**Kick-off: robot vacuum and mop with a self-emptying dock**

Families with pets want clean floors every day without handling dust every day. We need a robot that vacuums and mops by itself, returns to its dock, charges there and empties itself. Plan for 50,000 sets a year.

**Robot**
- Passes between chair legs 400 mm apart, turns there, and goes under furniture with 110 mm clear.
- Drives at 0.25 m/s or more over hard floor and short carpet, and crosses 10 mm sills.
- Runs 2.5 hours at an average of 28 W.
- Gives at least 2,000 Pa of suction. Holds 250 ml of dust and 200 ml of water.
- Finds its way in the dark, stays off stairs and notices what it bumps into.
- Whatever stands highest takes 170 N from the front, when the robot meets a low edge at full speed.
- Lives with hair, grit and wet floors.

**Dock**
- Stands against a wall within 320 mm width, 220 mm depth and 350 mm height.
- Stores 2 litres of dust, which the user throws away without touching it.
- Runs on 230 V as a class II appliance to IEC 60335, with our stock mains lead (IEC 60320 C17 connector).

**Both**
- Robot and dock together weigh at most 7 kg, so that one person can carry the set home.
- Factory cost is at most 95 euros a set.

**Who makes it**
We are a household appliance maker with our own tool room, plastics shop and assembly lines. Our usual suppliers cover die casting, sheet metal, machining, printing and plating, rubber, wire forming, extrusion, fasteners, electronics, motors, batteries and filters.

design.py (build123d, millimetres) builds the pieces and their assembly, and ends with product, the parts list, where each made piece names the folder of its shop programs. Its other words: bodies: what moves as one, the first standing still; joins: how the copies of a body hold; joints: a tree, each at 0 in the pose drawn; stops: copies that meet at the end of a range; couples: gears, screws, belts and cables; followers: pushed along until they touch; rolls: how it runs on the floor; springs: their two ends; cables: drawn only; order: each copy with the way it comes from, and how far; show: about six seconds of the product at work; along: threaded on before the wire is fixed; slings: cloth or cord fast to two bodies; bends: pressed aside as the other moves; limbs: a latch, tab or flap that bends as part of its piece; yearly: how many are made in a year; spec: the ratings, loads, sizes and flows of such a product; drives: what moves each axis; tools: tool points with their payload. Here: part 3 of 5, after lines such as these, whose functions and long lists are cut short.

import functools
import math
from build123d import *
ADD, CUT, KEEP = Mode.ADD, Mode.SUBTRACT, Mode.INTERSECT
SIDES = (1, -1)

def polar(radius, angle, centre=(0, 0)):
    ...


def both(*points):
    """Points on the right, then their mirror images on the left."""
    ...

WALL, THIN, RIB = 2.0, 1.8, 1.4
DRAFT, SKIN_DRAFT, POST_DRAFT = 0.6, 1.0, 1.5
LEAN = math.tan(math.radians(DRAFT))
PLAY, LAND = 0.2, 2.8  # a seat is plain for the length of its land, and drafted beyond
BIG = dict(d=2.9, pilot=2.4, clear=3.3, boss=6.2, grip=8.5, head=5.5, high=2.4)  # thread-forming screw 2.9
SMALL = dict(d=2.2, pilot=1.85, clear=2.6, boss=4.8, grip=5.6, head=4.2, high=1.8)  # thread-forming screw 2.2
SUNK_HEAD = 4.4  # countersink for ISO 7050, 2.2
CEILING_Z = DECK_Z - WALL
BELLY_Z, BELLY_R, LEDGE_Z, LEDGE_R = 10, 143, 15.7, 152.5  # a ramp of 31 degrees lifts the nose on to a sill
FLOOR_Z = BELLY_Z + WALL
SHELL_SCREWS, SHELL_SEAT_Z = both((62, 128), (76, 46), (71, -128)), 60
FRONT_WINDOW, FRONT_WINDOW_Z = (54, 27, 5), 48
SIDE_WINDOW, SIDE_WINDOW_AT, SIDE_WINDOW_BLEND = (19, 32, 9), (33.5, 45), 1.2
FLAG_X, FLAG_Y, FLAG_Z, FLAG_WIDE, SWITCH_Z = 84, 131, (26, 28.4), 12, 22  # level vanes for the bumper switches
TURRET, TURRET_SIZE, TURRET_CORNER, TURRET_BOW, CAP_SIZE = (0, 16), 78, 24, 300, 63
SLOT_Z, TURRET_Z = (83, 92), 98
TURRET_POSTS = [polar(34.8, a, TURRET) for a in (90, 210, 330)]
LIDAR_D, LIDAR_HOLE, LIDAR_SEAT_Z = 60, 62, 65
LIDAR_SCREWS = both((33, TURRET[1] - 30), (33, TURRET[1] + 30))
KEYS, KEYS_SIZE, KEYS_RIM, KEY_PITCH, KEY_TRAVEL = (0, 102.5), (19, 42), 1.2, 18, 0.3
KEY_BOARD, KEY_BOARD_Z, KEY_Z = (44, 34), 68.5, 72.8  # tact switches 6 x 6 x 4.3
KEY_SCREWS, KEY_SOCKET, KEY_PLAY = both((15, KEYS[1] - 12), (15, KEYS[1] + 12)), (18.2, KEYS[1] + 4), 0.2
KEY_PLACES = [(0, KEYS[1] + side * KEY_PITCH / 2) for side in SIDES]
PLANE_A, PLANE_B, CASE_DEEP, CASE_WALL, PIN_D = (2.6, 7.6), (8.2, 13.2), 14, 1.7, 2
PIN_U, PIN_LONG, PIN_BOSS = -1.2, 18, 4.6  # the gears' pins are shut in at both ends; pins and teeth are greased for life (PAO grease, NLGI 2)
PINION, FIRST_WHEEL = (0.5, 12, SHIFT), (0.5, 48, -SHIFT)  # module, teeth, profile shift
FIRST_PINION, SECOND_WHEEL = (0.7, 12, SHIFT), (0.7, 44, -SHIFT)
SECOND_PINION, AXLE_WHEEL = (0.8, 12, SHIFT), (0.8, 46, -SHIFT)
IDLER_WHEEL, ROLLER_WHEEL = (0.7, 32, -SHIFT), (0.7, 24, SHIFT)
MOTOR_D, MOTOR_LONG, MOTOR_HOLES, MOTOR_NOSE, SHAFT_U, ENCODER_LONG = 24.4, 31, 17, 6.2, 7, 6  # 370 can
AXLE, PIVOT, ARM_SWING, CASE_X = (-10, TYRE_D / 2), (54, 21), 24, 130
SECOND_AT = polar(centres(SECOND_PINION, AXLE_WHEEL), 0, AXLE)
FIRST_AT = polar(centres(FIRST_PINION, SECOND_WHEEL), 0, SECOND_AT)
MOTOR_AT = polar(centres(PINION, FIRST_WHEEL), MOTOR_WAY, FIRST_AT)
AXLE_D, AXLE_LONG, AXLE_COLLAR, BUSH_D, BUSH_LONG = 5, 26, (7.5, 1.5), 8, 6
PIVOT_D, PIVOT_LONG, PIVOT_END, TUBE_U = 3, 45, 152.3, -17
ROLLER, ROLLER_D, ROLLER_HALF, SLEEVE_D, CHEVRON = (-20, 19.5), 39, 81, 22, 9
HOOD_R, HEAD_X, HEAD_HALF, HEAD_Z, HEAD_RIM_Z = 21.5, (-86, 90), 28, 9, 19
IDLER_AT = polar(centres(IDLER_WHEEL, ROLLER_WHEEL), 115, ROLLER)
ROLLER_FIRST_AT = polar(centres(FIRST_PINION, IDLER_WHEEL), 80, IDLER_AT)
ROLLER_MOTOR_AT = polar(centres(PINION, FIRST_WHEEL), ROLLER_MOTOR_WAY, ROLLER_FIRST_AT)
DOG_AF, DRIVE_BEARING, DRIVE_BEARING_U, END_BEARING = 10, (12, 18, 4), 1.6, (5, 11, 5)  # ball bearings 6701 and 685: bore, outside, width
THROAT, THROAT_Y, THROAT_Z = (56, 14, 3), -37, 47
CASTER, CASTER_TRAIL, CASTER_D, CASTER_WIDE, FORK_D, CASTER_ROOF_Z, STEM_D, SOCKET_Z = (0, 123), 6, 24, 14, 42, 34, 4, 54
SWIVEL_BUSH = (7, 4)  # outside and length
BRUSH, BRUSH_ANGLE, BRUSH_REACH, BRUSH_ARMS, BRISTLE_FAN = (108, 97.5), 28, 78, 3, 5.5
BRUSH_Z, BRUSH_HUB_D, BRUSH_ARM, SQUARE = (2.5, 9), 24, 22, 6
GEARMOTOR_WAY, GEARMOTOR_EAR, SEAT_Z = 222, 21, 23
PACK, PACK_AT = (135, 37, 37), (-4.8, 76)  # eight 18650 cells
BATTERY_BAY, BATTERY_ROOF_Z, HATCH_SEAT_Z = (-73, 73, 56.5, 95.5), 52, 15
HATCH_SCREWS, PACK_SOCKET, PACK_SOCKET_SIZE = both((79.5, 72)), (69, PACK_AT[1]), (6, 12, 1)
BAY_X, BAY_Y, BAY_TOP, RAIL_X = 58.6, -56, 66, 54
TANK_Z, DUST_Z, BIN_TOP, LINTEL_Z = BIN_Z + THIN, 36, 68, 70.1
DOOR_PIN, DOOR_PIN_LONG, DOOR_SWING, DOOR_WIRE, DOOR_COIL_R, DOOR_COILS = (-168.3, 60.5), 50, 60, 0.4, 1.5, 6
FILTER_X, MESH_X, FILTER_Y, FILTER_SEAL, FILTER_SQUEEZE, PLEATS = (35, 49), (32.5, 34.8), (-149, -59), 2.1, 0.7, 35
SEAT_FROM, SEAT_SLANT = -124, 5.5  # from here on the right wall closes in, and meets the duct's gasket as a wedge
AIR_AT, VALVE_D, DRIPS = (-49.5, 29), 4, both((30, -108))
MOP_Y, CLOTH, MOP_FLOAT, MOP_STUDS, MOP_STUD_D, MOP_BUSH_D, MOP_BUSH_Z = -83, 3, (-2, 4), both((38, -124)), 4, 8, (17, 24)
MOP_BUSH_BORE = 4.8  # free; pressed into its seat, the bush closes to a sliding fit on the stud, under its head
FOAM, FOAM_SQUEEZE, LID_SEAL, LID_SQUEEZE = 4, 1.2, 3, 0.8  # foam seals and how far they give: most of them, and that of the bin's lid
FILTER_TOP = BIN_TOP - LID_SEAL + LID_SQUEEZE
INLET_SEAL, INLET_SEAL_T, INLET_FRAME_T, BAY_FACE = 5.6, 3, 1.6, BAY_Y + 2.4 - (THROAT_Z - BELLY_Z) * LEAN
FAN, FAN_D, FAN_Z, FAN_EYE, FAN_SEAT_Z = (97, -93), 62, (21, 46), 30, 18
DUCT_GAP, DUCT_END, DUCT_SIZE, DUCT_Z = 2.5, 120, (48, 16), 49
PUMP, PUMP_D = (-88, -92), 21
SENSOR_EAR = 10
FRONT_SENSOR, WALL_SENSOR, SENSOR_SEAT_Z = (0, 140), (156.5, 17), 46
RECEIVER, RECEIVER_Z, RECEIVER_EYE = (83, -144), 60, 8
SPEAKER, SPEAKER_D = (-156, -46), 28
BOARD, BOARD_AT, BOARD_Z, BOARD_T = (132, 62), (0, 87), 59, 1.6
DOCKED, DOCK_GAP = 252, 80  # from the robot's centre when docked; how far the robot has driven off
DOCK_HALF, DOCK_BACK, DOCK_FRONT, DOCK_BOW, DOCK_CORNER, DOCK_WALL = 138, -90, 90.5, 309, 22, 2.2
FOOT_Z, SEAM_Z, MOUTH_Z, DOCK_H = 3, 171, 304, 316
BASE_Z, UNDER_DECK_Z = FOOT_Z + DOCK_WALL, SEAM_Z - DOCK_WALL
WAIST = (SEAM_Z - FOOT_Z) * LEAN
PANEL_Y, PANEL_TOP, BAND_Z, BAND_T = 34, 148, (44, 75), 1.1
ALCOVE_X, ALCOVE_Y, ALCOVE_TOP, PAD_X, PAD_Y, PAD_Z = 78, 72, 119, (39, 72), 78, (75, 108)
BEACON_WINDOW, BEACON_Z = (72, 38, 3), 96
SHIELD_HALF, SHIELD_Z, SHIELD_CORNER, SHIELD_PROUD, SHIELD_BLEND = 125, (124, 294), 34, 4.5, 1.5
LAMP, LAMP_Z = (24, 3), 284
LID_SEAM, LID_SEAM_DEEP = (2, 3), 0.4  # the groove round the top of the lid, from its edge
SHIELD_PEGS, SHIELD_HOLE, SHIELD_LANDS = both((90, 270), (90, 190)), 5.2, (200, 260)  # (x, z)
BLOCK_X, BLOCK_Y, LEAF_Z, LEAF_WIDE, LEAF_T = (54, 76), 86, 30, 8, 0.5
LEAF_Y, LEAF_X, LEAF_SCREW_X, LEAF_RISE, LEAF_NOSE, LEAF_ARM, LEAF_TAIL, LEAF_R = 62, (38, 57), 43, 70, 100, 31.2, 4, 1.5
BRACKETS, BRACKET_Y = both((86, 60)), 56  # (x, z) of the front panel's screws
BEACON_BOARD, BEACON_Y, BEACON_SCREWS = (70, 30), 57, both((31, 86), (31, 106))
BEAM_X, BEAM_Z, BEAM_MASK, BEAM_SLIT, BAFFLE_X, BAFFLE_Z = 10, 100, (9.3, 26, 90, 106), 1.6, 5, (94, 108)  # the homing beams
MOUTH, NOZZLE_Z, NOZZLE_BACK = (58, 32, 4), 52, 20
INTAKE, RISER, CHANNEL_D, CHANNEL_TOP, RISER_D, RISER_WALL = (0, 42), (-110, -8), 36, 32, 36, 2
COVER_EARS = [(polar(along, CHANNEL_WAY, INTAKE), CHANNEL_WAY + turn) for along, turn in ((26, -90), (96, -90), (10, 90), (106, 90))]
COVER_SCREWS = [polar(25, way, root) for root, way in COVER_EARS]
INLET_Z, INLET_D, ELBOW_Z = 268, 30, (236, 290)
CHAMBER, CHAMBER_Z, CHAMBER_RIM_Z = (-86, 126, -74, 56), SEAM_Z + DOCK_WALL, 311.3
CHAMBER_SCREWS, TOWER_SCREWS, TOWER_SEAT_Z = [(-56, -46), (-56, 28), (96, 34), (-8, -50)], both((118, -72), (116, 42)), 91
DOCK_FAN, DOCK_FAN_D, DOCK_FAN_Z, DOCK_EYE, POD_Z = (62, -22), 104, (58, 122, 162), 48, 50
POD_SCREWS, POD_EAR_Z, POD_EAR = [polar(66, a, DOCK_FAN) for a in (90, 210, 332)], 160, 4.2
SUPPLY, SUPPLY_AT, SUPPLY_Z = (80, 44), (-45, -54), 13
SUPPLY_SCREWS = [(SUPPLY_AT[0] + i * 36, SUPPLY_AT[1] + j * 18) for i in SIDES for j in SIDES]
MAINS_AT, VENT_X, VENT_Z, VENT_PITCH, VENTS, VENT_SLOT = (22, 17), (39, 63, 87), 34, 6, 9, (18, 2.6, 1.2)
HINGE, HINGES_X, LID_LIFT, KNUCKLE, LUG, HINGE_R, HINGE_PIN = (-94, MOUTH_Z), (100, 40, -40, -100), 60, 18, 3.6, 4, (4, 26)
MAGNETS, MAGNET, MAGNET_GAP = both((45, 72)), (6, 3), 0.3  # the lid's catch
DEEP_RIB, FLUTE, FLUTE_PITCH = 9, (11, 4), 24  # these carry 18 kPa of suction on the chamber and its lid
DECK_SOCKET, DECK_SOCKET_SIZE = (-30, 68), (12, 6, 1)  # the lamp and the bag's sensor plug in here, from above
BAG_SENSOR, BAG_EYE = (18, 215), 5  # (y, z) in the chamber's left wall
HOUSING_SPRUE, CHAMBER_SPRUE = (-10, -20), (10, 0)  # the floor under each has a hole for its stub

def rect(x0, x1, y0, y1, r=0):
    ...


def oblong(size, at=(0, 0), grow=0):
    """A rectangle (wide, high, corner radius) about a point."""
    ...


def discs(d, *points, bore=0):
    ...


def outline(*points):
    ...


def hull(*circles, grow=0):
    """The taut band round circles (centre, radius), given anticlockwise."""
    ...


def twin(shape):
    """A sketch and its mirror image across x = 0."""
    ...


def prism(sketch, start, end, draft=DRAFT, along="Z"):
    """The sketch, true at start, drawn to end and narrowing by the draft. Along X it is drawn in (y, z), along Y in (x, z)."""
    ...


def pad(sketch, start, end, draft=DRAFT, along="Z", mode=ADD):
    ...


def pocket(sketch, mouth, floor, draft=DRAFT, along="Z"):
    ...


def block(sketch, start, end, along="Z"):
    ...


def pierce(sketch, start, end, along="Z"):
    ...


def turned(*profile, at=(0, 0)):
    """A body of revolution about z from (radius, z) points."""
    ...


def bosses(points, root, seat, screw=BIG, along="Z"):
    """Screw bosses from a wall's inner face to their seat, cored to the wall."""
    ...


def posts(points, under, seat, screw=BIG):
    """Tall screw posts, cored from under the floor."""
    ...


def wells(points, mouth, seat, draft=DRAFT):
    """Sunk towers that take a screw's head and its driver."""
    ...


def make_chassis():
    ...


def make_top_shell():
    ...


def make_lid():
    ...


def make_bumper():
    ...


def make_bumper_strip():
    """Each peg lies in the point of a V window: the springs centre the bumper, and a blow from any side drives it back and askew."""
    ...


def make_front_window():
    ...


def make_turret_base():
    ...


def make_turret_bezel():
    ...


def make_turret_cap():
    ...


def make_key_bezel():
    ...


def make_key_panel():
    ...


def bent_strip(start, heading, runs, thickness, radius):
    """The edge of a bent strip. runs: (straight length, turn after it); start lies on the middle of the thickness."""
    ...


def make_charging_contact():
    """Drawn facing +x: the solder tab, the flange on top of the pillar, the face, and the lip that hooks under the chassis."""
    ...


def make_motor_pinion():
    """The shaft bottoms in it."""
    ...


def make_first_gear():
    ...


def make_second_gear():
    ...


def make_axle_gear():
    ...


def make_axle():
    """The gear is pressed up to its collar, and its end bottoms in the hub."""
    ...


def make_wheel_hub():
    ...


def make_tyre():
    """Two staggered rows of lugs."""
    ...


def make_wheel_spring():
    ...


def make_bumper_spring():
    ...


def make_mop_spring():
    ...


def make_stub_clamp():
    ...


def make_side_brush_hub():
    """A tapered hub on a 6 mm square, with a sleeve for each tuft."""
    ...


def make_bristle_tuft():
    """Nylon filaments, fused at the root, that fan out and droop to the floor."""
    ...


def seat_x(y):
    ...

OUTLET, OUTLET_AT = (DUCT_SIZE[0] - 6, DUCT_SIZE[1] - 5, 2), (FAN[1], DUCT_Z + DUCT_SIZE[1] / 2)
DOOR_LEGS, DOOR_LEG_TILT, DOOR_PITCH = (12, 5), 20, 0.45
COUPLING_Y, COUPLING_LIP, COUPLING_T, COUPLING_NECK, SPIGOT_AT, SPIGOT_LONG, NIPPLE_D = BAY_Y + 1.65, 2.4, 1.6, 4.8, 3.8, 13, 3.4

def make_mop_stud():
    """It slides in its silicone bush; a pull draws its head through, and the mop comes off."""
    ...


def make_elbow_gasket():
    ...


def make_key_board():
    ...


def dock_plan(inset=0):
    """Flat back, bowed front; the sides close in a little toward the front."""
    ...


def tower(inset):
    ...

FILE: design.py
def channel_plan(grow=0):
    return hull((INTAKE, CHANNEL_D / 2), (RISER, CHANNEL_D / 2), grow=grow)


def vents():
    """Short slots, whose bars bear a finger's push."""
    return Sketch([face for x in VENT_X for k in range(VENTS) for face in oblong(VENT_SLOT, (x, VENT_Z + k * VENT_PITCH)).faces()])


def cover_plan(grow=0):
    return channel_plan(4 + grow) + [hull((root, 12), (screw, 4.5), grow=grow) for (root, _), screw in zip(COVER_EARS, COVER_SCREWS)]


COVER_T, MAINS_SIZE = 2, (30, 22)
MAINS_SCREWS = [(MAINS_AT[0] + side * 19, DOCK_BACK + 14) for side in SIDES]


def make_dock_base():
    seat = FOOT_Z + COVER_T
    with BuildPart() as base:
        block(dock_plan(DOCK_WALL + 0.5) - rect(-ALCOVE_X - 3, ALCOVE_X + 3, ALCOVE_Y - DOCK_WALL - 0.3, 100), FOOT_Z, BASE_Z)
        pad((dock_plan(DOCK_WALL + 0.5) - dock_plan(DOCK_WALL + 2.3)) & rect(-200, 200, -100, PANEL_Y + 10) - rect(MAINS_AT[0] - 20, MAINS_AT[0] + 20, -100, -60), BASE_Z, BASE_Z + 6)
        # the dirt channel, open from below, with a spigot for the nozzle and a socket for the riser
        pad(cover_plan(WALL + 0.3), BASE_Z, seat + DOCK_WALL)
        pad(channel_plan(DOCK_WALL), BASE_Z, CHANNEL_TOP)
        block(discs(CHANNEL_D - 1, INTAKE), CHANNEL_TOP, CHANNEL_TOP + 2.8)
        pad(discs(RISER_D + 3.7, RISER), CHANNEL_TOP, CHANNEL_TOP + 10)
        pierce(cover_plan(0.3), FOOT_Z, seat)
        pocket(channel_plan(), seat, CHANNEL_TOP - DOCK_WALL)
        pocket(discs(RISER_D + 0.3, RISER), CHANNEL_TOP + 10, CHANNEL_TOP)
        pocket(discs(CHANNEL_D - 4.5, INTAKE, RISER), CHANNEL_TOP - 3, CHANNEL_TOP + 3)
        pad(discs(SMALL["boss"], *COVER_SCREWS), seat + 1, seat + 7.5)
        pocket(discs(SMALL["pilot"], *COVER_SCREWS), seat, seat + SMALL["grip"])
        # brackets for the front panel, posts for the housing, bosses for the supply and the inlet
        for x, z in BRACKETS:
            pad(rect(x - 8, x + 8, BRACKET_Y - 2.6, BRACKET_Y + 0.6) + rect(x - 8, x - 5.8, BRACKET_Y - 14, BRACKET_Y) + rect(x + 5.8, x + 8, BRACKET_Y - 14, BRACKET_Y), BASE_Z, z + 5)
            pierce(hull(((x, z), BIG["clear"] / 2), ((x, z + 8), BIG["clear"] / 2 + 0.1)), BRACKET_Y - 4, BRACKET_Y + 2, "Y")
        posts(TOWER_SCREWS, FOOT_Z, TOWER_SEAT_Z)
        bosses(SUPPLY_SCREWS, BASE_Z, SUPPLY_Z + 0.4)
        bosses(MAINS_SCREWS, BASE_Z, SUPPLY_Z + 0.4)
    return base.part


def make_duct_cover():
    with BuildPart() as cover:
        block(cover_plan(), FOOT_Z, FOOT_Z + COVER_T)
        block(channel_plan(-0.2) - channel_plan(-1.6), FOOT_Z + COVER_T, FOOT_Z + COVER_T + 2.5)
        pierce(discs(SMALL["clear"], *COVER_SCREWS), FOOT_Z, FOOT_Z + COVER_T)
    return cover.part


def make_lower_housing():
    with BuildPart() as housing:
        pad(dock_plan(), FOOT_Z, SEAM_Z)
        pocket(dock_plan(DOCK_WALL), FOOT_Z, UNDER_DECK_Z)
        pocket(rect(-150, 150, PANEL_Y - 1.8, 110), FOOT_Z, PANEL_TOP + 0.3)
        pocket(oblong((MAINS_SIZE[0] + 1, 10), (MAINS_AT[0], DOCK_BACK)), FOOT_Z, MAINS_AT[1] + MAINS_SIZE[1] / 2 + 0.4)
        pocket(vents(), DOCK_BACK - 1, DOCK_BACK + 5, along="Y")
        wells(TOWER_SCREWS, SEAM_Z, TOWER_SEAT_Z, SKIN_DRAFT)
        bosses(POD_SCREWS, UNDER_DECK_Z, POD_EAR_Z)
        pad(discs(BIG["boss"] + 0.2, *CHAMBER_SCREWS), UNDER_DECK_Z, SEAM_Z - 11)
        pocket(discs(BIG["pilot"], *CHAMBER_SCREWS), SEAM_Z, SEAM_Z - 9.6)
        pierce(discs(DOCK_EYE, DOCK_FAN) + discs(RISER_D + 1, RISER) + discs(10, HOUSING_SPRUE) + oblong(DECK_SOCKET_SIZE, DECK_SOCKET, 0.1), UNDER_DECK_Z, SEAM_Z)
        block(discs(DECK_PEG_D, *DECK_PEGS), SEAM_Z, SEAM_Z + THIN)
    return housing.part


DECK_PEGS, DECK_PEG_D = [(-110, -50), (-20, 0)], 5
LAMP_BODY = (LAMP[0] + 4, LAMP[1] + 4, 1)


def hinge_lugs():
    return [(x + way * (KNUCKLE / 2 + PLAY), way) for x in HINGES_X for way in SIDES]


def hinge_leaf(side_view, x, way):
    """A lug from x on, drafted up and down from the hinge's level."""
    plan = rect(x, x + way * LUG, HINGE[0] - 20, HINGE[0] + 20)
    return prism(side_view, x - way, x + way * (LUG + 1), 0, "X") & (prism(plan, HINGE[1], HINGE[1] + 15) + prism(plan, HINGE[1], HINGE[1] - 15))


def make_upper_housing():
    wall_y = DOCK_BACK + WAIST - (MOUTH_Z - SEAM_Z) * LEAN
    with BuildPart() as housing:
        pad(dock_plan(WAIST), SEAM_Z, MOUTH_Z, -DRAFT)
        pad(dock_plan(WAIST + DOCK_WALL), CHAMBER_Z, MOUTH_Z, -DRAFT, mode=CUT)
        pierce(discs(DOCK_EYE + 28, DOCK_FAN) + discs(RISER_D + 1, RISER) + discs(10, CHAMBER_SPRUE) + oblong(DECK_SOCKET_SIZE, DECK_SOCKET, 2.5) + discs(DECK_PEG_D + 0.3, *DECK_PEGS) + discs(BIG["clear"], *CHAMBER_SCREWS), SEAM_Z, CHAMBER_Z)
        pocket(discs(SHIELD_HOLE, *SHIELD_PEGS) + oblong(LAMP_BODY, (0, LAMP_Z), 0.2), DOCK_FRONT + 2, 66, along="Y")
        for x, way in hinge_lugs():
            lug = discs(2 * HINGE_R, HINGE) + outline((HINGE[0], HINGE[1] - HINGE_R), (wall_y + 1, HINGE[1] - HINGE_R - 4), (wall_y + 1, HINGE[1]), (HINGE[0], HINGE[1]))
            add(hinge_leaf(lug, x, way))
        pierce(discs(HINGE_PIN[0] - 0.05, HINGE), -DOCK_HALF, DOCK_HALF, "X")
    return housing.part


CHAMBER_AT, FLANGE_Z = (sum(CHAMBER[:2]) / 2, sum(CHAMBER[2:]) / 2), MOUTH_Z - 0.5
LID_INSET = WAIST - (MOUTH_Z - SEAM_Z) * LEAN


def make_dock_lid():
    """Its hooks are open below, so that it lifts off the pins."""
    with BuildPart() as lid:
        pad(dock_plan(LID_INSET), MOUTH_Z, DOCK_H, SKIN_DRAFT)
        fillet(lid.edges().group_by(Axis.Z)[-1], 1.5)
        pocket(dock_plan(LID_INSET + LID_SEAM[0]) - dock_plan(LID_INSET + LID_SEAM[1]), DOCK_H, DOCK_H - LID_SEAM_DEEP, 10)
        pocket(dock_plan(LID_INSET + DOCK_WALL), MOUTH_Z, DOCK_H - DOCK_WALL, SKIN_DRAFT)
        for middle in HINGES_X:
            cheek = discs(2 * HINGE_R, HINGE) + outline((HINGE[0] - 3, MOUTH_Z), (DOCK_BACK + 1.9, MOUTH_Z), (DOCK_BACK + 1.9, DOCK_H - 1.6))
            for way in SIDES:
                add(hinge_leaf(cheek, middle + way * KNUCKLE / 2, -way))
                x = middle + way * (KNUCKLE - LUG) / 2
                pad(rect(x - 1, x + 1, DOCK_BACK + 1.8, CHAMBER[2] - 3.5), DOCK_H - DOCK_WALL, MOUTH_Z)
        pierce(hull((HINGE, (HINGE_PIN[0] + PLAY) / 2), ((HINGE[0], HINGE[1] - 6), HINGE_PIN[0] / 2 + 0.4)), -DOCK_HALF, DOCK_HALF, "X")
        grid = Sketch([f for k in range(-3, 4) for f in oblong((1.6, 200), (CHAMBER_AT[0] + k * 26, CHAMBER_AT[1])).faces()]) + [oblong((300, 1.6), (CHAMBER_AT[0], CHAMBER_AT[1] + side * 22)) for side in SIDES]
        pad(grid & chamber_plan(5.3), DOCK_H - DOCK_WALL, DOCK_H - DOCK_WALL - DEEP_RIB)
        pad(discs(MAGNET[0] + 3.2, *MAGNETS), DOCK_H - DOCK_WALL, FLANGE_Z + MAGNET_GAP)
        pierce(discs(MAGNET[0] + 0.15, *MAGNETS), FLANGE_Z, FLANGE_Z + MAGNET_GAP + MAGNET[1])
        pocket(discs(MAGNET[0] - 1, *MAGNETS), FLANGE_Z, DOCK_H - DOCK_WALL)
    return lid.part


def alcove(grow):
    """The bay that the robot backs into, less its two pads and the blocks round the contacts, which stop it."""
    bay = prism(rect(-ALCOVE_X - grow, ALCOVE_X + grow, -10, ALCOVE_TOP + grow, 3 + grow), DOCK_FRONT + 1, ALCOVE_Y - grow, 2, "Y")
    pads = prism(twin(rect(PAD_X[0] + grow, PAD_X[1] - grow, PAD_Z[0] + grow, PAD_Z[1] - grow, 3.5 - grow)), ALCOVE_Y - grow, PAD_Y - grow, 3, "Y")
    blocks = prism(twin(rect(BLOCK_X[0] + grow, BLOCK_X[1] - grow, LEAF_Z - 10 + grow, LEAF_Z + 10 - grow, 3.5 - grow)), ALCOVE_Y - grow, BLOCK_Y - grow, 2, "Y")
    return bay - pads - blocks


def band_zone(grow=0):
    return prism(twin(rect(ALCOVE_X + 1 - grow, 150, BAND_Z[0] - grow, BAND_Z[1] + grow)), DOCK_FRONT, PANEL_Y - 1, along="Y")


PANEL_WALL = 2.4


def make_front_panel():
    with BuildPart() as panel:
        add(tower(0) & prism(rect(-150, 150, FOOT_Z, PANEL_TOP), PANEL_Y, DOCK_FRONT + 1, along="Y"))
        add(tower(PANEL_WALL) - alcove(DOCK_WALL), mode=CUT)
        add(alcove(0), mode=CUT)
        add(band_zone(PLAY) - tower(BAND_T), mode=CUT)
        # bosses for the base's brackets, the beacon board and the contacts
        add(prism(discs(BIG["boss"] + 0.5, *BRACKETS), DOCK_FRONT, BRACKET_Y, along="Y") & tower(PANEL_WALL - 0.6))
        pocket(discs(BIG["pilot"], *BRACKETS), BRACKET_Y, 70, along="Y")
        bosses(BEACON_SCREWS, ALCOVE_Y - DOCK_WALL, BEACON_Y + BOARD_T, SMALL, "Y")
        bosses(both((LEAF_SCREW_X, LEAF_Z)), ALCOVE_Y - DOCK_WALL, LEAF_Y + LEAF_T / 2, SMALL, "Y")
        # baffles and a mask part the light into a left and a right beam, which overlap by 6 degrees, and a narrow middle one
        pad(twin(rect(BAFFLE_X - 0.8, BAFFLE_X + 0.8, *BAFFLE_Z)), ALCOVE_Y - DOCK_WALL, BEACON_Y + BOARD_T + PLAY, along="Y")
        pierce(twin(rect(*BEAM_MASK, 0.5)) + rect(-BEAM_SLIT / 2, BEAM_SLIT / 2, *BEAM_MASK[2:]), ALCOVE_Y - DOCK_WALL, ALCOVE_Y + 1, "Y")
        # openings for the nozzle and the contacts
        pierce(oblong(MOUTH, (0, NOZZLE_Z), WALL + PLAY), ALCOVE_Y - 3, ALCOVE_Y + 1, "Y")
        pocket(twin(rect(BLOCK_X[0] + 4, BLOCK_X[1] - 3, LEAF_Z - 4.6, LEAF_Z + 4.6, 1)), BLOCK_Y - 8, BLOCK_Y + 1, along="Y")
    return panel.part


def make_band_window():
    """The right one; turned over, it is the left."""
    with BuildPart() as band:
        add((band_zone() & prism(rect(0, 150, PANEL_Y, 100), 0, PANEL_TOP, 0)) & (tower(-0.1) - tower(BAND_T)))
    return band.part


def make_beacon_window():
    with BuildPart() as window:
        block(oblong(BEACON_WINDOW), 0, 1.5)
    return window.part


def bow(inset):
    """The cylinder of the dock's front."""
    return prism(discs(2 * (DOCK_BOW - inset), (0, DOCK_FRONT - DOCK_BOW)), 0, DOCK_H + 10, 0)


def make_shield():
    def plan(inset):
        return rect(-SHIELD_HALF + inset, SHIELD_HALF - inset, SHIELD_Z[0] + inset, SHIELD_Z[1] - inset, SHIELD_CORNER - inset)

    with BuildPart() as shield:
        add(prism(plan(-0.5), 50, DOCK_FRONT + 10, SKIN_DRAFT, "Y") & (bow(-SHIELD_PROUD) - bow(-0.1)))
        fillet(shield.faces().sort_by(Axis.Y)[-1].edges(), SHIELD_BLEND)
        add(prism(plan(WALL - 0.5), 50, DOCK_FRONT + 10, SKIN_DRAFT, "Y") & bow(-SHIELD_PROUD + 2.4), mode=CUT)
        add(prism(discs(4.1, *SHIELD_PEGS), DOCK_FRONT, 72, along="Y") & bow(-SHIELD_PROUD + 1))
        lands = prism(oblong((200, WALL), (0, SHIELD_LANDS[0])) + oblong((200, WALL), (0, SHIELD_LANDS[1])), DOCK_FRONT + 3, 66, along="Y")  # for the bonding tape
        add((lands & bow(-SHIELD_PROUD + 1)) - prism(dock_plan(WAIST), SEAM_Z, MOUTH_Z, -DRAFT))
        pierce(oblong((*LAMP, 1), (0, LAMP_Z), 0.1), DOCK_FRONT, DOCK_FRONT + 10, "Y")
    return shield.part


def make_nozzle():
    with BuildPart() as nozzle:
        pad(oblong(MOUTH, (0, NOZZLE_Z), WALL), ALCOVE_Y, NOZZLE_BACK, along="Y")
        pocket(oblong(MOUTH, (0, NOZZLE_Z)), ALCOVE_Y, NOZZLE_BACK + WALL, along="Y")
        block(discs(CHANNEL_D + 3, INTAKE), CHANNEL_TOP, NOZZLE_Z - MOUTH[1] / 2 - 1)
        pocket(discs(CHANNEL_D - 0.8, INTAKE), CHANNEL_TOP, CHANNEL_TOP + 5)
    return nozzle.part


SEAL_T, SEAL_HOLLOW = 7.6, 120

def make_nozzle_seal():
    """Soft foam, hollowed so that the robot's back squeezes it by 30 % all round."""
    with BuildPart() as seal:
        block(oblong(MOUTH, (0, NOZZLE_Z), 5), ALCOVE_Y, ALCOVE_Y + 3, "Y")
        pad(oblong(MOUTH, (0, NOZZLE_Z), 3.4), ALCOVE_Y, ALCOVE_Y + 12, SKIN_DRAFT, "Y")
        pocket(oblong(MOUTH, (0, NOZZLE_Z)), ALCOVE_Y, ALCOVE_Y + 12, along="Y")
        pierce(discs(2 * SEAL_HOLLOW, (0, ALCOVE_Y + SEAL_T + SEAL_HOLLOW)), 0, 100)
    return seal.part


LEAF_RUNS = [(LEAF_X[1] - LEAF_X[0], LEAF_RISE), (LEAF_ARM, -LEAF_NOSE), (LEAF_TAIL, 0)]


def make_dock_contact():
    with BuildPart() as leaf:
        block(bent_strip((LEAF_X[0], LEAF_Y), 0, LEAF_RUNS, LEAF_T, LEAF_R), -LEAF_WIDE / 2, LEAF_WIDE / 2)
        pierce(discs(SMALL["clear"], (LEAF_SCREW_X, 0)), LEAF_Y - 1, LEAF_Y + 1, "Y")
    return leaf.part


SOCKET_DEEP = 10
RISER_LONG = ELBOW_Z[0] + SOCKET_DEEP - FOAM + FOAM_SQUEEZE - CHANNEL_TOP


def make_riser():
    with BuildPart() as riser:
        block(discs(RISER_D, bore=RISER_D - 2 * RISER_WALL), 0, RISER_LONG)
    return riser.part


SPOUT_X = CHAMBER[0] + WALL + 0.3


def make_inlet_elbow():
    low, high = ELBOW_Z
    with BuildPart() as elbow:
        pad(discs(RISER_D + 2.8, RISER), low, high)
        pad(discs(INLET_D + 15, RISER), low, low + SOCKET_DEEP + WALL)
        pad(discs(INLET_D + 3.8, (RISER[1], INLET_Z)), RISER[0], SPOUT_X, along="X")
        pocket(discs(INLET_D + 11.4, RISER), low, low + SOCKET_DEEP)
        pocket(discs(RISER_D - 2 * RISER_WALL + 2, RISER), low + SOCKET_DEEP, high - WALL)
        pocket(discs(INLET_D, (RISER[1], INLET_Z)), SPOUT_X, RISER[0], along="X")
    return elbow.part


def chamber_plan(inset=0):
    x0, x1, y0, y1 = CHAMBER
    return rect(x0 + inset, x1 - inset, y0 + inset, y1 - inset, 16 - inset)


COLLAR_X, COLLAR_HALF, CHAMBER_FLOOR = (CHAMBER[0] + 4.1, CHAMBER[0] + 6.1), 36, CHAMBER_Z + WALL


def flutes(grow=0):
    """Channels down the two long walls."""
    return Sketch([face for k in range(-3, 4) for y in CHAMBER[2:] for face in oblong((FLUTE[0], 2 * FLUTE[1]), (CHAMBER_AT[0] + k * FLUTE_PITCH, y), grow).faces()])


def make_bag_chamber():
    with BuildPart() as chamber:
        pad(chamber_plan() - flutes(), FLANGE_Z - WALL, CHAMBER_Z)
        block(dock_plan(LID_INSET + DOCK_WALL + 0.3), FLANGE_Z - WALL, FLANGE_Z)
        pad(chamber_plan(), FLANGE_Z, CHAMBER_RIM_Z)
        pocket(chamber_plan(WALL - 0.2), CHAMBER_RIM_Z, FLANGE_Z)
        pocket(chamber_plan(WALL) - flutes(WALL), FLANGE_Z, CHAMBER_FLOOR)
        block(discs(MAGNET[0] + 3.2, *MAGNETS), FLANGE_Z - WALL, FLANGE_Z - MAGNET[1] - 1.5)
        pierce(discs(MAGNET[0] + 0.15, *MAGNETS), FLANGE_Z, FLANGE_Z - MAGNET[1])
        # rails for the bag's collar, floor ribs, and the grille with the filter's seat
        for side in SIDES:
            edge = RISER[1] + side * (COLLAR_HALF + 0.1)
            pad(rect(CHAMBER[0] + 1.45, COLLAR_X[1] + 3, edge, edge + side * 2.9) + rect(COLLAR_X[1] + 0.1, COLLAR_X[1] + 3, edge + side, edge - side * 5), CHAMBER_FLOOR, CHAMBER_FLOOR + 80)
        ribs = Sketch([f for k in range(-4, 4) for f in oblong((1.6, 200), (CHAMBER_AT[0] + (k + 0.5) * FLUTE_PITCH, 0)).faces()])
        pad((ribs & chamber_plan(2.2)) - discs(75, DOCK_FAN), CHAMBER_FLOOR, CHAMBER_FLOOR + DEEP_RIB)
        pad(discs(77.2, DOCK_FAN, bore=73.6), CHAMBER_FLOOR, CHAMBER_FLOOR + 6)
        pierce(discs(DOCK_EYE, DOCK_FAN) - discs(14, DOCK_FAN) - [Pos(*DOCK_FAN) * Rot(0, 0, a) * oblong((60, 2)) for a in range(0, 180, 30)], CHAMBER_Z, CHAMBER_FLOOR)
        pierce(discs(BIG["clear"], *CHAMBER_SCREWS), CHAMBER_Z, CHAMBER_FLOOR)
        pierce(discs(INLET_D + 3.5, (RISER[1], INLET_Z)) + discs(BAG_EYE + PLAY, BAG_SENSOR), CHAMBER[0] - 1, CHAMBER[0] + 3.4, "X")
    return chamber.part


def make_motor_pod():
    """About the motor's axis."""
    r, step = DOCK_FAN_D / 2 + 5, DOCK_FAN_Z[1] - 8
    ears = [(x - DOCK_FAN[0], y - DOCK_FAN[1]) for x, y in POD_SCREWS]
    with BuildPart() as pod:
        add(turned((0, POD_Z), (42, POD_Z), (43.5, step - 14), (r + 1, step), (r + 2, POD_EAR_Z), (r + 1.9, UNDER_DECK_Z - 0.3), (r + 0.1, UNDER_DECK_Z - 0.3), (r - 1, step + 0.8), (41.5, step - 13.2), (40, POD_Z + WALL),
                   (20, POD_Z + WALL), (19.8, POD_Z + 14), (18.1, POD_Z + 14), (17.9, POD_Z + WALL), (0, POD_Z + WALL)))
        for ear in ears:
            add(prism(hull((ear, 4), ((ear[0] * 0.8, ear[1] * 0.8), 10)), POD_EAR_Z, POD_EAR_Z - POD_EAR) - prism(discs(2 * r + 2), POD_Z, SEAM_Z, 0))
        pocket(discs(BIG["clear"] + 0.1, *ears), POD_EAR_Z, POD_EAR_Z - POD_EAR)
        pierce(discs(14, *(polar(30, a) for a in range(0, 360, 45))), POD_Z, POD_Z + WALL)
    return pod.part


MOTOR_GASKET_Z = UNDER_DECK_Z - FOAM + FOAM_SQUEEZE


def make_upper_motor_ring():
    """Stretched over the fan's cowl. It carries the gasket; its rim stops the motor when suction lifts it."""
    r, top = DOCK_FAN_D / 2, DOCK_FAN_Z[2]
    with BuildPart() as ring:
        add(turned((r - 0.4, top - 8), (r + 4.8, top - 8), (r + 4.8, UNDER_DECK_Z - 0.8), (r, UNDER_DECK_Z - 0.8), (r, MOTOR_GASKET_Z), (r - 10, MOTOR_GASKET_Z), (r - 10, top), (r - 0.4, top)))
    return ring.part


def make_lower_motor_ring():
    with BuildPart() as ring:
        add(turned((9, POD_Z + WALL), (18, POD_Z + WALL), (18, POD_Z + 16), (13.7, POD_Z + 16), (13.7, DOCK_FAN_Z[0]), (9, DOCK_FAN_Z[0])))
    return ring.part


# ---------------------------------------------------------------- bought parts, by their outsides
def tapping_screw(size, length):
    r, head, high = size["d"] / 2, size["head"] / 2, size["high"]
    with BuildPart() as screw:
        add(turned((0, -length), (0.2 * r, -length), (r, 1.6 * r - length), (r, 0), (head, 0), (head, 0.58 * high), (0.66 * head, high), (0, high)))
        pierce(oblong((head, 0.5)) + oblong((0.5, head)), 0.5 * high, high)
    return screw.part


def sunk_screw(size, length):
    """Countersunk, from the top of its head."""
    r, head = size["d"] / 2, SUNK_HEAD / 2
    with BuildPart() as screw:
        add(turned((0, -length), (0.2 * r, -length), (r, 1.6 * r - length), (r, r - head), (head - 0.3, -0.3), (head - 0.3, 0), (0, 0)))
        pierce(oblong((head, 0.5)) + oblong((0.5, head)), -0.8, 0)
    return screw.part


def pan_screw(d, length, head, high):
    with BuildPart() as screw:
        add(turned((0, -length), (0.38 * d, -length), (d / 2, 0.12 * d - length), (d / 2, 0), (head / 2, 0), (head / 2, 0.45 * high), (0.29 * head, high), (0, high)))
        pierce(oblong((head / 2, 0.5)) + oblong((0.5, head / 2)), 0.5 * high, high)
    return screw.part


def dowel(d, length):
    with BuildPart() as pin:
        block(discs(d), 0, length)
        chamfer(pin.edges().filter_by(GeomType.CIRCLE), d / 10)
    return pin.part


def sintered_bush(shaft, outside, length):
    with BuildPart() as bush:
        block(discs(outside, bore=shaft + 0.06), 0, length)
        chamfer(bush.edges().filter_by(GeomType.CIRCLE), 0.3)
    return bush.part


def ball_bearing(bore, outside, wide):
    split = 0.6 * bore + 0.4 * outside
    with BuildPart() as outer:
        block(discs(outside, bore=split + 0.1), 0, wide)
        pierce(discs(split + 1.1), wide / 3 - 0.03, 2 * wide / 3 + 0.03)
    with BuildPart() as inner:
        block(discs(split, bore=bore), 0, wide)
        block(discs(split + 1, bore=bore), wide / 3, 2 * wide / 3)
    return outer.part, inner.part


def motor_can(tail):
    with BuildPart() as can:
        block(discs(MOTOR_D), -MOTOR_LONG - tail, 0)
        block(discs(MOTOR_NOSE), 0, 1.6)
        pierce(discs(18), -24, -5)
        pierce(discs(2.06), 2 - MOTOR_LONG, 2)
        pierce(discs(3, (0, MOTOR_HOLES / 2), (0, -MOTOR_HOLES / 2)), -3.5, 0)
    return can.part


def make_wheel_motor():
    return motor_can(ENCODER_LONG)


def make_roller_motor():
    return motor_can(0)


def make_armature():
    with BuildPart() as rotor:
        block(discs(2), 2.2 - MOTOR_LONG, SHAFT_U)
        chamfer(rotor.edges().group_by(Axis.Z)[-1], 0.3)
        block(discs(17.2), -23.8, -5.2)
    return rotor.part


SWITCH_TOP = FLOOR_Z + 5.8


def make_lift_switch():
    with BuildPart() as switch:
        block(oblong((5, 8.8)), FLOOR_Z, SWITCH_TOP)
    return switch.part


LEVER_AT, LEVER_RISE = (-3.6, SWITCH_TOP + 0.45), 22


def make_lift_switch_lever():
    with BuildPart() as lever:
        block(hull((LEVER_AT, 0.4), (polar(8.5, LEVER_RISE, LEVER_AT), 0.15)), -1.8, 1.8, "X")
    return lever.part


GEARMOTOR_OFFSET, GEARBOX_TOP = 18, SEAT_Z + 13


def make_brush_gearmotor():
    """Output on the origin, motor toward +x."""
    ears = [(0, side * GEARMOTOR_EAR) for side in SIDES]
    with BuildPart() as unit:
        block(hull(((0, 0), 16), ((GEARMOTOR_OFFSET, 0), 12.6)), SEAT_Z, GEARBOX_TOP)
        block(hull(*((p, 4) for p in ears)), SEAT_Z, SEAT_Z + WALL)
        block(discs(MOTOR_D, (GEARMOTOR_OFFSET, 0)), GEARBOX_TOP, GEARBOX_TOP + 22)
        block(discs(10.2), SEAT_Z, BELLY_Z + 0.5)
        pierce(discs(8.1), BELLY_Z, SEAT_Z + 2)
        pierce(discs(26), SEAT_Z + 2, SEAT_Z + 7)
        pierce(discs(BIG["clear"], *ears), SEAT_Z, SEAT_Z + WALL)
    return unit.part


def make_brush_gearmotor_output():
    with BuildPart() as output:
        block(discs(25), SEAT_Z + 2.1, SEAT_Z + 6.9)
        block(discs(8), BRUSH_Z[1] + 0.3, SEAT_Z + 2.1)
        block(oblong((SQUARE, SQUARE)), BRUSH_Z[0] + 3.4, BRUSH_Z[1] + 0.3)
        pierce(discs(2.5), BRUSH_Z[0], BRUSH_Z[0] + 11)
    return output.part


def make_battery():
    with BuildPart() as pack:
        block(oblong((*PACK[1:], 9)), -PACK[0] / 2, PACK[0] / 2, "X")
        block(rect(30, PACK[0] / 2, -6, 6), -PACK[2] / 2, -PACK[2] / 2 - 0.4)  # its pull tape, folded under it
    return pack.part


PACK_PLUG_Z = (BATTERY_ROOF_Z - 12, BATTERY_ROOF_Z - 5)


def make_battery_socket():
    """It snaps into the bay's roof."""
    with BuildPart() as socket:
        block(oblong(PACK_SOCKET_SIZE), PACK_PLUG_Z[1], BATTERY_ROOF_Z + WALL + 1)
        block(oblong(PACK_SOCKET_SIZE, grow=1), BATTERY_ROOF_Z + WALL, BATTERY_ROOF_Z + WALL + 1)
        block(oblong((2.4, PACK_SOCKET_SIZE[1] + 1.2)), BATTERY_ROOF_Z - 1.1, BATTERY_ROOF_Z - 0.1)
        pierce(oblong(PACK_SOCKET_SIZE, grow=-0.8), PACK_PLUG_Z[1], BATTERY_ROOF_Z - 1)
        pocket(oblong(PACK_SOCKET_SIZE, grow=-0.3), PACK_PLUG_Z[1], PACK_PLUG_Z[1] + 0.6, 45)
    return socket.part


def make_battery_plug():
    """It stands on the pack's end cap, and enters the socket as the pack is pushed up."""
    wide, long, _ = PACK_SOCKET_SIZE
    with BuildPart() as plug:
        block(rect(PACK_AT[0] + PACK[0] / 2 - PACK_SOCKET[0], wide / 2, -long / 2, long / 2), *PACK_PLUG_Z)
        block(oblong(PACK_SOCKET_SIZE, grow=-0.85), PACK_PLUG_Z[1], BATTERY_ROOF_Z - 2.3)
        pad(oblong((wide - 1.8, long - 1.8)), BATTERY_ROOF_Z - 2.3, BATTERY_ROOF_Z - 1.5, 40)
    return plug.part


DECK_SOCKET_Z = (UNDER_DECK_Z - 4, SEAM_Z + 6)


def make_deck_socket():
    """It snaps into the dock's deck from below."""
    with BuildPart() as socket:
        block(oblong(DECK_SOCKET_SIZE), *DECK_SOCKET_Z)
        block(oblong(DECK_SOCKET_SIZE, grow=1), UNDER_DECK_Z - 1, UNDER_DECK_Z)
        block(oblong((DECK_SOCKET_SIZE[0] + 1.2, 2.4)), SEAM_Z + 0.1, SEAM_Z + 1.1)
    return socket.part


LIDAR_Z, LIDAR_MOTOR = (60, 71.5), (52, 0)


def make_lidar_base():
    ears = [(x - TURRET[0], y - TURRET[1]) for x, y in LIDAR_SCREWS]
    with BuildPart() as base:
        block(hull(((0, 0), 35), (LIDAR_MOTOR, 13)), *LIDAR_Z)
        block(discs(MOTOR_D, LIDAR_MOTOR), LIDAR_Z[0] - 9, LIDAR_Z[0])
        for ear in ears:
            block(hull((ear, 4), ((ear[0] / 2, ear[1] / 2), 7)), LIDAR_SEAT_Z - WALL, LIDAR_SEAT_Z)
        pierce(discs(32.2), LIDAR_Z[0] + 2, LIDAR_Z[1])
        pierce(discs(40), LIDAR_Z[0] + 2, LIDAR_Z[0] + 6)
        pierce(discs(BIG["clear"], *ears), LIDAR_SEAT_Z - WALL, LIDAR_SEAT_Z)
    return base.part


def make_lidar_head():
    with BuildPart() as head:
        add(turned((0, LIDAR_Z[0] + 2.1), (19.5, LIDAR_Z[0] + 2.1), (19.5, LIDAR_Z[0] + 5.9), (16, LIDAR_Z[0] + 5.9), (16, LIDAR_Z[1] + 0.5), (LIDAR_D / 2, LIDAR_Z[1] + 0.5), (LIDAR_D / 2, SLOT_Z[1] + 0.5), (LIDAR_D / 2 - 1, SLOT_Z[1] + 1.5), (0, SLOT_Z[1] + 1.5)))
        pierce(discs(7, *both((12, sum(SLOT_Z) / 2))), -22, -LIDAR_D, "Y")  # laser and lens
    return head.part


FAN_OUTLET_WAY = 50


def make_fan_housing():
    with BuildPart() as housing:
        block(discs(FAN_D) + Rot(0, 0, FAN_OUTLET_WAY) * rect(0, 38, -FAN_D / 2, -10), *FAN_Z)
        pierce(discs(FAN_D - 4) + Rot(0, 0, FAN_OUTLET_WAY) * rect(0, 39, 2 - FAN_D / 2, -12), FAN_Z[0] + 10, FAN_Z[1] - WALL)
        pierce(discs(FAN_EYE), FAN_Z[1] - WALL, FAN_Z[1])
        pierce(discs(3.06), FAN_Z[0] + 1, FAN_Z[0] + 10)
        pierce(discs(30), FAN_Z[0] + 2, FAN_Z[0] + 8.5)
    return housing.part


def vanes(count, inner, outer):
    return Sketch([face for k in range(count) for face in (Rot(0, 0, k * 360 / count) * Pos(inner, 0) * Rot(0, 0, -40) * rect(0, outer - inner, -0.4, 0.4)).faces()])


def make_fan_impeller():
    with BuildPart() as impeller:
        block(discs(3), FAN_Z[0] + 1.2, FAN_Z[0] + 12)
        block(discs(29), FAN_Z[0] + 2.2, FAN_Z[0] + 8.3)
        block(discs(50), FAN_Z[0] + 11, FAN_Z[0] + 12.5)
        block(vanes(9, 11, 26), FAN_Z[0] + 12.5, FAN_Z[1] - 3)
    return impeller.part


PUMP_Z = (FLOOR_Z + 3, FLOOR_Z + 41)


def make_air_pump():
    with BuildPart() as pump:
        block(discs(PUMP_D), *PUMP_Z)
        block(discs(NIPPLE_D), PUMP_Z[1], PUMP_Z[1] + 5)
        pierce(discs(1.6), PUMP_Z[1] - 3, PUMP_Z[1] + 5)
    return pump.part


def make_air_hose():
    """From the pump, round the corner of the bin's bay, to the coupling."""
    y, z = COUPLING_Y + SPIGOT_AT, 68
    with BuildPart() as hose:
        with BuildLine() as way:
            FilletPolyline((*PUMP, PUMP_Z[1]), (*PUMP, z), (-BAY_X - 11, y, z), (AIR_AT[0], y, z), (AIR_AT[0], y, AIR_AT[1] + SPIGOT_LONG - 4.8), radius=10)
        sweep(Pos(*PUMP, PUMP_Z[1]) * discs(5, bore=3), way.wire())
    return hose.part


def make_speaker():
    with BuildPart() as speaker:
        block(discs(SPEAKER_D), -2.5, 2.5, "X")
        pocket(discs(SPEAKER_D - 12), -2.5, -1.5, 60, "X")
    return speaker.part


def eared(body, span, ear_at, ear_z, toward):
    """A small sensor with one screw ear."""
    with BuildPart() as sensor:
        block(body, *span)
        block(hull((ear_at, 2.8), (toward, 2.8)), ear_z, ear_z + 1.6)
        pierce(discs(SMALL["clear"], ear_at), ear_z, ear_z + 1.6)
    return sensor.part


def make_cliff_sensor():
    with BuildPart() as sensor:
        add(eared(oblong((8, 16, 1)), (BELLY_Z + 1, SEAT_Z + 5), (-SENSOR_EAR, 0), SEAT_Z, (-1.5, 0)))
        pierce(discs(4, (0, 4), (0, -4)), BELLY_Z, BELLY_Z + 3)
    return sensor.part


def make_front_sensor():
    with BuildPart() as sensor:
        add(eared(rect(-22, 22, 153, 162, 2), (38, 58), FRONT_SENSOR, SENSOR_SEAT_Z, (0, 156)))
        pierce(discs(5, *((x, FRONT_WINDOW_Z) for x in (-14, 0, 14))), 160, 163, "Y")
    return sensor.part


def make_wall_sensor():
    y, z = SIDE_WINDOW_AT
    with BuildPart() as sensor:
        add(eared(rect(153.5, 161.5, y - 7.5, y + 5.5, 1), (z - 11, z + 12), WALL_SENSOR, SENSOR_SEAT_Z, (157, y - 3)))
        pierce(discs(5, (y - 1, z - 6), (y - 1, z + 7)), 159.5, 162, "X")
    return sensor.part


def make_bumper_switch():
    """A slotted optical switch about its screw. The slot lies level, so the vane may come in askew."""
    with BuildPart() as switch:
        add(eared(rect(-5.5, 5.5, 4.5, 12), (SWITCH_Z, SWITCH_Z + 10), (0, 0), SWITCH_Z, (0, 7)))
        pierce(rect(-6, 6, 7.2, 13), FLAG_Z[0] - 0.5, FLAG_Z[1] + 0.5)
    return switch.part


def make_bin_sensor():
    with BuildPart() as sensor:
        add(eared(oblong((6, 8, 1)), (SEAT_Z, SEAT_Z + 8), (-SENSOR_EAR, 0), SEAT_Z, (-1, 0)))
        pierce(discs(2.4, *both((1.6, SEAT_Z + 5))), 2, 4, "X")
    return sensor.part


def make_mop_sensor():
    return eared(oblong((6, 8, 1)), (LEDGE_Z + WALL + PLAY, SEAT_Z + 4), (-SENSOR_EAR, 0), SEAT_Z, (-1, 0))


def make_bag_sensor():
    """Its flange closes the hole through which it sees the bag's collar."""
    with BuildPart() as sensor:
        block(oblong((10, 12, 1)), 0, 5)
        block(discs(BAG_EYE), -1.6, 0)
    return sensor.part


def make_docking_receiver():
    with BuildPart() as receiver:
        add(eared(rect(-3.2, 3.2, -4.2, -3, 0), (RECEIVER_Z - 5, RECEIVER_Z + 4), (0, 0), RECEIVER_Z - 5, (0, -1.3)))
        block(discs(3.6, (0, RECEIVER_Z)), -4.2, -5.2, "Y")
    return receiver.part


def make_key_switch():
    with BuildPart() as switch:
        block(oblong((6, 6)), KEY_BOARD_Z, KEY_BOARD_Z + 3.5)
        pierce(discs(3.6), KEY_Z - 2 - KEY_TRAVEL, KEY_Z)
    return switch.part


def make_key_switch_stem():
    with BuildPart() as stem:
        block(discs(3.5), KEY_Z - 2, KEY_Z)
    return stem.part


FILTER_GAP = FILTER_SEAL - FILTER_SQUEEZE
FILTER_PLAN = (FILTER_Y[0] + FILTER_GAP, FILTER_Y[1] - FILTER_GAP, DUST_Z + FILTER_GAP, FILTER_TOP)


def make_hepa_filter():
    """220 cm2 of paper."""
    y0, y1, z0, z1 = FILTER_PLAN
    folds = [(FILTER_X[k % 2] + (0.9 if k % 2 == 0 else -0.9), y0 + 1.5 + k * (y1 - y0 - 3) / (2 * PLEATS)) for k in range(2 * PLEATS + 1)]
    with BuildPart() as hepa:
        block(rect(y0, y1, z0, z1) - rect(y0 + 2, y1 - 2, z0 + 1.5, z1 - 1.5), *FILTER_X, "X")
        block(outline(*((x - 0.8, y) for x, y in folds), *((x + 0.8, y) for x, y in folds[::-1])), z0 + 1, z1 - 1)
    return hepa.part


def make_filter_seal():
    """Foam round the frame's ends and foot; the lid's gasket lies on its top."""
    y0, y1, z0, z1 = FILTER_PLAN
    with BuildPart() as seal:
        block(rect(y0 - FILTER_SEAL, y1 + FILTER_SEAL, z0 - FILTER_SEAL, z1) - rect(y0, y1, z0, z1 + 1), FILTER_X[0] + 1, FILTER_X[1] - 1, "X")
    return seal.part


def make_mesh_filter():
    y0, y1, middle = FILTER_Y[0] + 0.1, FILTER_Y[1] - 0.1, sum(FILTER_Y) / 2
    with BuildPart() as mesh:
        block(rect(y0, y1, DUST_Z, FILTER_TOP), *MESH_X, "X")
        for ya, yb in ((y0 + 3, middle - 1), (middle + 1, y1 - 3)):
            pierce(rect(ya, yb, DUST_Z + 2, FILTER_TOP - 2), MESH_X[0], MESH_X[1] - 0.5, "X")
    return mesh.part


def make_duckbill_valve():
    with BuildPart() as valve:
        add(turned((1, -0.9), (3.2, -0.9), (3.2, 0), (VALVE_D / 2 + 0.1, 0), (VALVE_D / 2 + 0.1, 3), (0.9, 6), (0.4, 6), (1, 3)))
    return valve.part


def make_mop_bush():
    with BuildPart() as bush:
        block(discs(MOP_BUSH_D, bore=MOP_BUSH_BORE), *MOP_BUSH_Z)
    return bush.part


def make_dock_motor():
    foot, can, top = DOCK_FAN_Z
    r = DOCK_FAN_D / 2
    with BuildPart() as motor:
        add(turned((0, foot), (14, foot), (14, foot + 10), (35, foot + 12), (35, can), (r, can), (r, top), (18, top), (18, top - 1), (r - 1, top - 1), (r - 1, can + 1), (34, can + 1), (34, can + 8), (4.05, can + 8), (4.05, can - 6), (19.5, can - 6),
                   (19.5, foot + 18), (4.05, foot + 18), (4.05, foot + 2), (0, foot + 2)))
        pierce(discs(10, *(polar(43, a) for a in range(0, 360, 45))), can, can + 1)
    return motor.part


def make_dock_motor_rotor():
    foot, can, top = DOCK_FAN_Z
    with BuildPart() as rotor:
        block(discs(8), foot + 2.2, top - 14)
        block(discs(38), foot + 18.2, can - 6.2)
        block(discs(90), top - 15, top - 14)
        block(vanes(9, 18, 48), top - 14, top - 3)
    return rotor.part


SUPPLY_SEAT = SUPPLY_Z + 0.4


def make_power_supply():
    holes = [(x - SUPPLY_AT[0], y - SUPPLY_AT[1]) for x, y in SUPPLY_SCREWS]
    with BuildPart() as supply:
        block(oblong((*SUPPLY, 2)), 0, WALL)
        block(oblong((62, 40, 2)), WALL, 22)
        pierce(discs(BIG["clear"], *holes), 0, WALL)
    return supply.part


def make_mains_inlet():
    """IEC 60320 C18."""
    x, z = MAINS_AT
    with BuildPart() as inlet:
        block(oblong((*MAINS_SIZE, 2), MAINS_AT), DOCK_BACK + 0.3, DOCK_BACK + 20, "Y")
        block(hull(*((p, 3.6) for p in MAINS_SCREWS)), SUPPLY_SEAT, SUPPLY_SEAT + WALL)
        pierce(outline(*((x + side * dx, z + dz) for side in SIDES for dx, dz in ((12.2, -8.2), (12.2, 3.2), (7.2, 8.2))[::side])), DOCK_BACK, DOCK_BACK + 17, "Y")
        block(oblong((2, 4), (x - 7, z - 2)) + oblong((2, 4), (x + 7, z - 2)), DOCK_BACK + 2, DOCK_BACK + 17, "Y")
        pierce(discs(BIG["clear"], *MAINS_SCREWS), SUPPLY_SEAT, SUPPLY_SEAT + WALL)
    return inlet.part


BAG_Z = (CHAMBER_FLOOR + DEEP_RIB + PLAY, DOCK_H - DOCK_WALL - DEEP_RIB - 1)
COLLAR_LEAN = (INLET_Z - CHAMBER_FLOOR) * LEAN  # it leans on its drafted rails


def make_dust_bag():
    x0, x1, y0, y1 = COLLAR_X[1] + 3.2, CHAMBER[1] - 5, CHAMBER[2] + FLUTE[1] + 3.8, CHAMBER[3] - FLUTE[1] - 3.8
    with BuildPart() as bag:
        block(rect(x0, x1, y0, y1, 14), *BAG_Z)
        block(discs(INLET_D + 16, (RISER[1], INLET_Z)), COLLAR_X[1] + COLLAR_LEAN, x0, "X")
        pierce(rect(x0 + 0.5, x1 - 0.5, y0 + 0.5, y1 - 0.5, 13.5), BAG_Z[0] + 0.5, BAG_Z[1] - 0.5)
        pierce(discs(INLET_D + 2, (RISER[1], INLET_Z)), COLLAR_X[1], x0 + 1, "X")
    return bag.part


def make_bag_collar():
    """About the rear edge of its foot. The shutter in it is not drawn."""
    high = BAG_Z[1] - CHAMBER_FLOOR
    with BuildPart() as collar:
        block(rect(-COLLAR_HALF, COLLAR_HALF, 0, high, 6) - discs(INLET_D, (0, INLET_Z - CHAMBER_FLOOR)) - oblong((30, 8, 3.5), (0, high - 8)), 0, COLLAR_X[0] - COLLAR_X[1], "X")
    return collar.part


def make_magnet():
    with BuildPart() as magnet:
        block(discs(MAGNET[0]), 0, MAGNET[1])
        chamfer(magnet.edges().filter_by(GeomType.CIRCLE), 0.15)
    return magnet.part


def make_status_lamp():
    with BuildPart() as lamp:
        block(oblong(LAMP_BODY, (0, LAMP_Z)), DOCK_FRONT - 8, DOCK_FRONT + 1.2, "Y")
        block(oblong((*LAMP, 1), (0, LAMP_Z)), DOCK_FRONT + 1.2, DOCK_FRONT + SHIELD_PROUD - 0.2, "Y")
    return lamp.part


def make_foot():
    with BuildPart() as foot:
        add(turned((0, -FOOT_Z), (5.9, -FOOT_Z), (7, 0), (0, 0)))
    return foot.part


# ---------------------------------------------------------------- places
HERE = Location()
DOCK = Pos(0, -DOCKED - DOCK_GAP, 0)
DOWN, TO_FRONT, TO_REAR = Rot(180, 0, 0), Rot(-90, 0, 0), Rot(90, 0, 0)  # z turned to -z, +y, -y


def outward(side, x=0):
    """A frame on the plane at x whose z runs outward and whose y is up."""
    return Plane((x, 0, 0), x_dir=(0, side, 0), z_dir=(side, 0, 0)).location


def in_case(frame, side, point, u=0, turn=0):
    return frame * Pos(side * point[0], point[1], u) * Rot(0, 0, turn if side > 0 else 180 - turn)


def in_arm(side, point, u=0, turn=0):
    return in_case(outward(side, side * CASE_X), side, point, u, turn)


def in_head(point, u=0, turn=0):
    return in_case(outward(-1, HEAD_X[0]), -1, point, u, turn)


def meshed(turn, driver, at, driven, to):
    """The angle at which the driven gear's teeth fall into the driver's gaps."""
    way = math.degrees(math.atan2(to[1] - at[1], to[0] - at[0]))
    return way + 180 - 180 / driven[1] - (turn - way) * driver[1] / driven[1]


FIRST_TURN = meshed(0, PINION, MOTOR_AT, FIRST_WHEEL, FIRST_AT)
SECOND_TURN = meshed(FIRST_TURN, FIRST_PINION, FIRST_AT, SECOND_WHEEL, SECOND_AT)
AXLE_TURN = meshed(SECOND_TURN, SECOND_PINION, SECOND_AT, AXLE_WHEEL, AXLE)
ROLLER_FIRST_TURN = meshed(0, PINION, ROLLER_MOTOR_AT, FIRST_WHEEL, ROLLER_FIRST_AT)
IDLER_TURN = meshed(ROLLER_FIRST_TURN, FIRST_PINION, ROLLER_FIRST_AT, IDLER_WHEEL, IDLER_AT)
ROLLER_TURN = meshed(IDLER_TURN, IDLER_WHEEL, IDLER_AT, ROLLER_WHEEL, ROLLER)
ROLLER_PLACE = in_head(ROLLER, HEAD_X[0], ROLLER_TURN)
BRUSH_PLACES = [Pos(side * BRUSH[0], BRUSH[1]) * Rot(0, 0, 90 - side * (90 - BRUSH_ANGLE)) for side in SIDES]
INLET_PLACE = Pos(0, BAY_FACE, THROAT_Z) * Rot(DRAFT, 0, 0)
DOOR_SPRING_X = -DOOR_COILS * DOOR_PITCH / 2
DUCT_PLACE = Pos(seat_x(FAN[1]) + DUCT_GAP, FAN[1], OUTLET_AT[1]) * Rot(0, 0, SEAT_SLANT)
BAG_SENSOR_X = CHAMBER[0] + (FLANGE_Z - WALL - BAG_SENSOR[1]) * LEAN


def above(points, z):
    return [Pos(x, y, z) for x, y in points]


def below(points, z):
    return [Pos(x, y, z) * DOWN for x, y in points]


if __name__ == "__main__":
    screw, long_screw, small_screw, turret_screw = tapping_screw(BIG, 9.5), tapping_screw(BIG, 13), tapping_screw(SMALL, 6.5), tapping_screw(BIG, 19)
    motor_screw, brush_screw, strip_screw = pan_screw(3, 5, 5.6, 2.4), pan_screw(2.5, 8, 5, 2.1), sunk_screw(SMALL, 6.5)
    drive_bearing, end_bearing, swivel_bush, mop_stud, mop_spring = ball_bearing(*DRIVE_BEARING), ball_bearing(*END_BEARING), sintered_bush(STEM_D, *SWIVEL_BUSH), make_mop_stud(), make_mop_spring()
    gear_pin, pivot_pin, caster_pin, door_pin, hinge_pin = dowel(PIN_D, PIN_LONG), dowel(PIVOT_D, PIVOT_LONG), dowel(PIN_D, 20), dowel(PIN_D, DOOR_PIN_LONG), dowel(*HINGE_PIN)
    pinion, first_gear, second_gear, axle_gear, armature = make_motor_pinion(), make_first_gear(), make_second_gear(), make_axle_gear(), make_armature()
    axle, bush, hub, tyre, wheel_motor, wheel_spring = make_axle(), sintered_bush(AXLE_D, BUSH_D, BUSH_LONG), make_wheel_hub(), make_tyre(), make_wheel_motor(), make_wheel_spring()
    lift_switch, lift_lever, clamp, bumper_spring, bumper_switch = make_lift_switch(), make_lift_switch_lever(), make_stub_clamp(), make_bumper_spring(), make_bumper_switch()
    gearmotor, output, brush_hub, tuft = make_brush_gearmotor(), make_brush_gearmotor_output(), make_side_brush_hub(), make_bristle_tuft()
    cliff_sensor, receiver, contact, key_switch, key_stem, valve = make_cliff_sensor(), make_docking_receiver(), make_charging_contact(), make_key_switch(), make_key_switch_stem(), make_duckbill_valve()
    mop_bush, band, leaf, foot, elbow_gasket, magnet = make_mop_bush(), make_band_window(), make_dock_contact(), make_foot(), make_elbow_gasket(), make_magnet()
    assembly = Compound(children=[
        HERE * make_chassis(),  # Chassis-1
        HERE * make_top_shell(),  # Top shell-1
        HERE * make_lid(),  # Lid-1
        *[place * screw for place in below(SHELL_SCREWS, SHELL_SEAT_Z - WALL)],  # Shell screw
        HERE * make_turret_base(),  # Turret base-1
        HERE * make_turret_bezel(),  # Turret bezel-1
        HERE * make_turret_cap(),  # Turret cap-1
        *[place * turret_screw for place in below(TURRET_POSTS, CEILING_Z)],  # Turret screw
        Pos(*TURRET) * make_lidar_base(),  # Lidar base-1
        Pos(*TURRET) * make_lidar_head(),  # Lidar head-1
        *[place * screw for place in below(LIDAR_SCREWS, LIDAR_SEAT_Z - WALL)],  # Lidar screw
        HERE * make_key_bezel(),  # Key bezel-1
        HERE * make_key_panel(),  # Key panel-1
        Pos(*KEYS, KEY_BOARD_Z - BOARD_T) * make_key_board(),  # Key board-1
        *[Pos(*p) * key_switch for p in KEY_PLACES],  # Key switch
        *[Pos(*p) * key_stem for p in KEY_PLACES],  # Key switch stem

        *[place * small_screw for place in below(KEY_SCREWS, KEY_BOARD_Z - BOARD_T)],  # Key board screw
        HERE * make_bumper(),  # Bumper-1
        HERE * make_bumper_strip(),  # Bumper strip-1
        HERE * make_front_window(),  # Front window-1
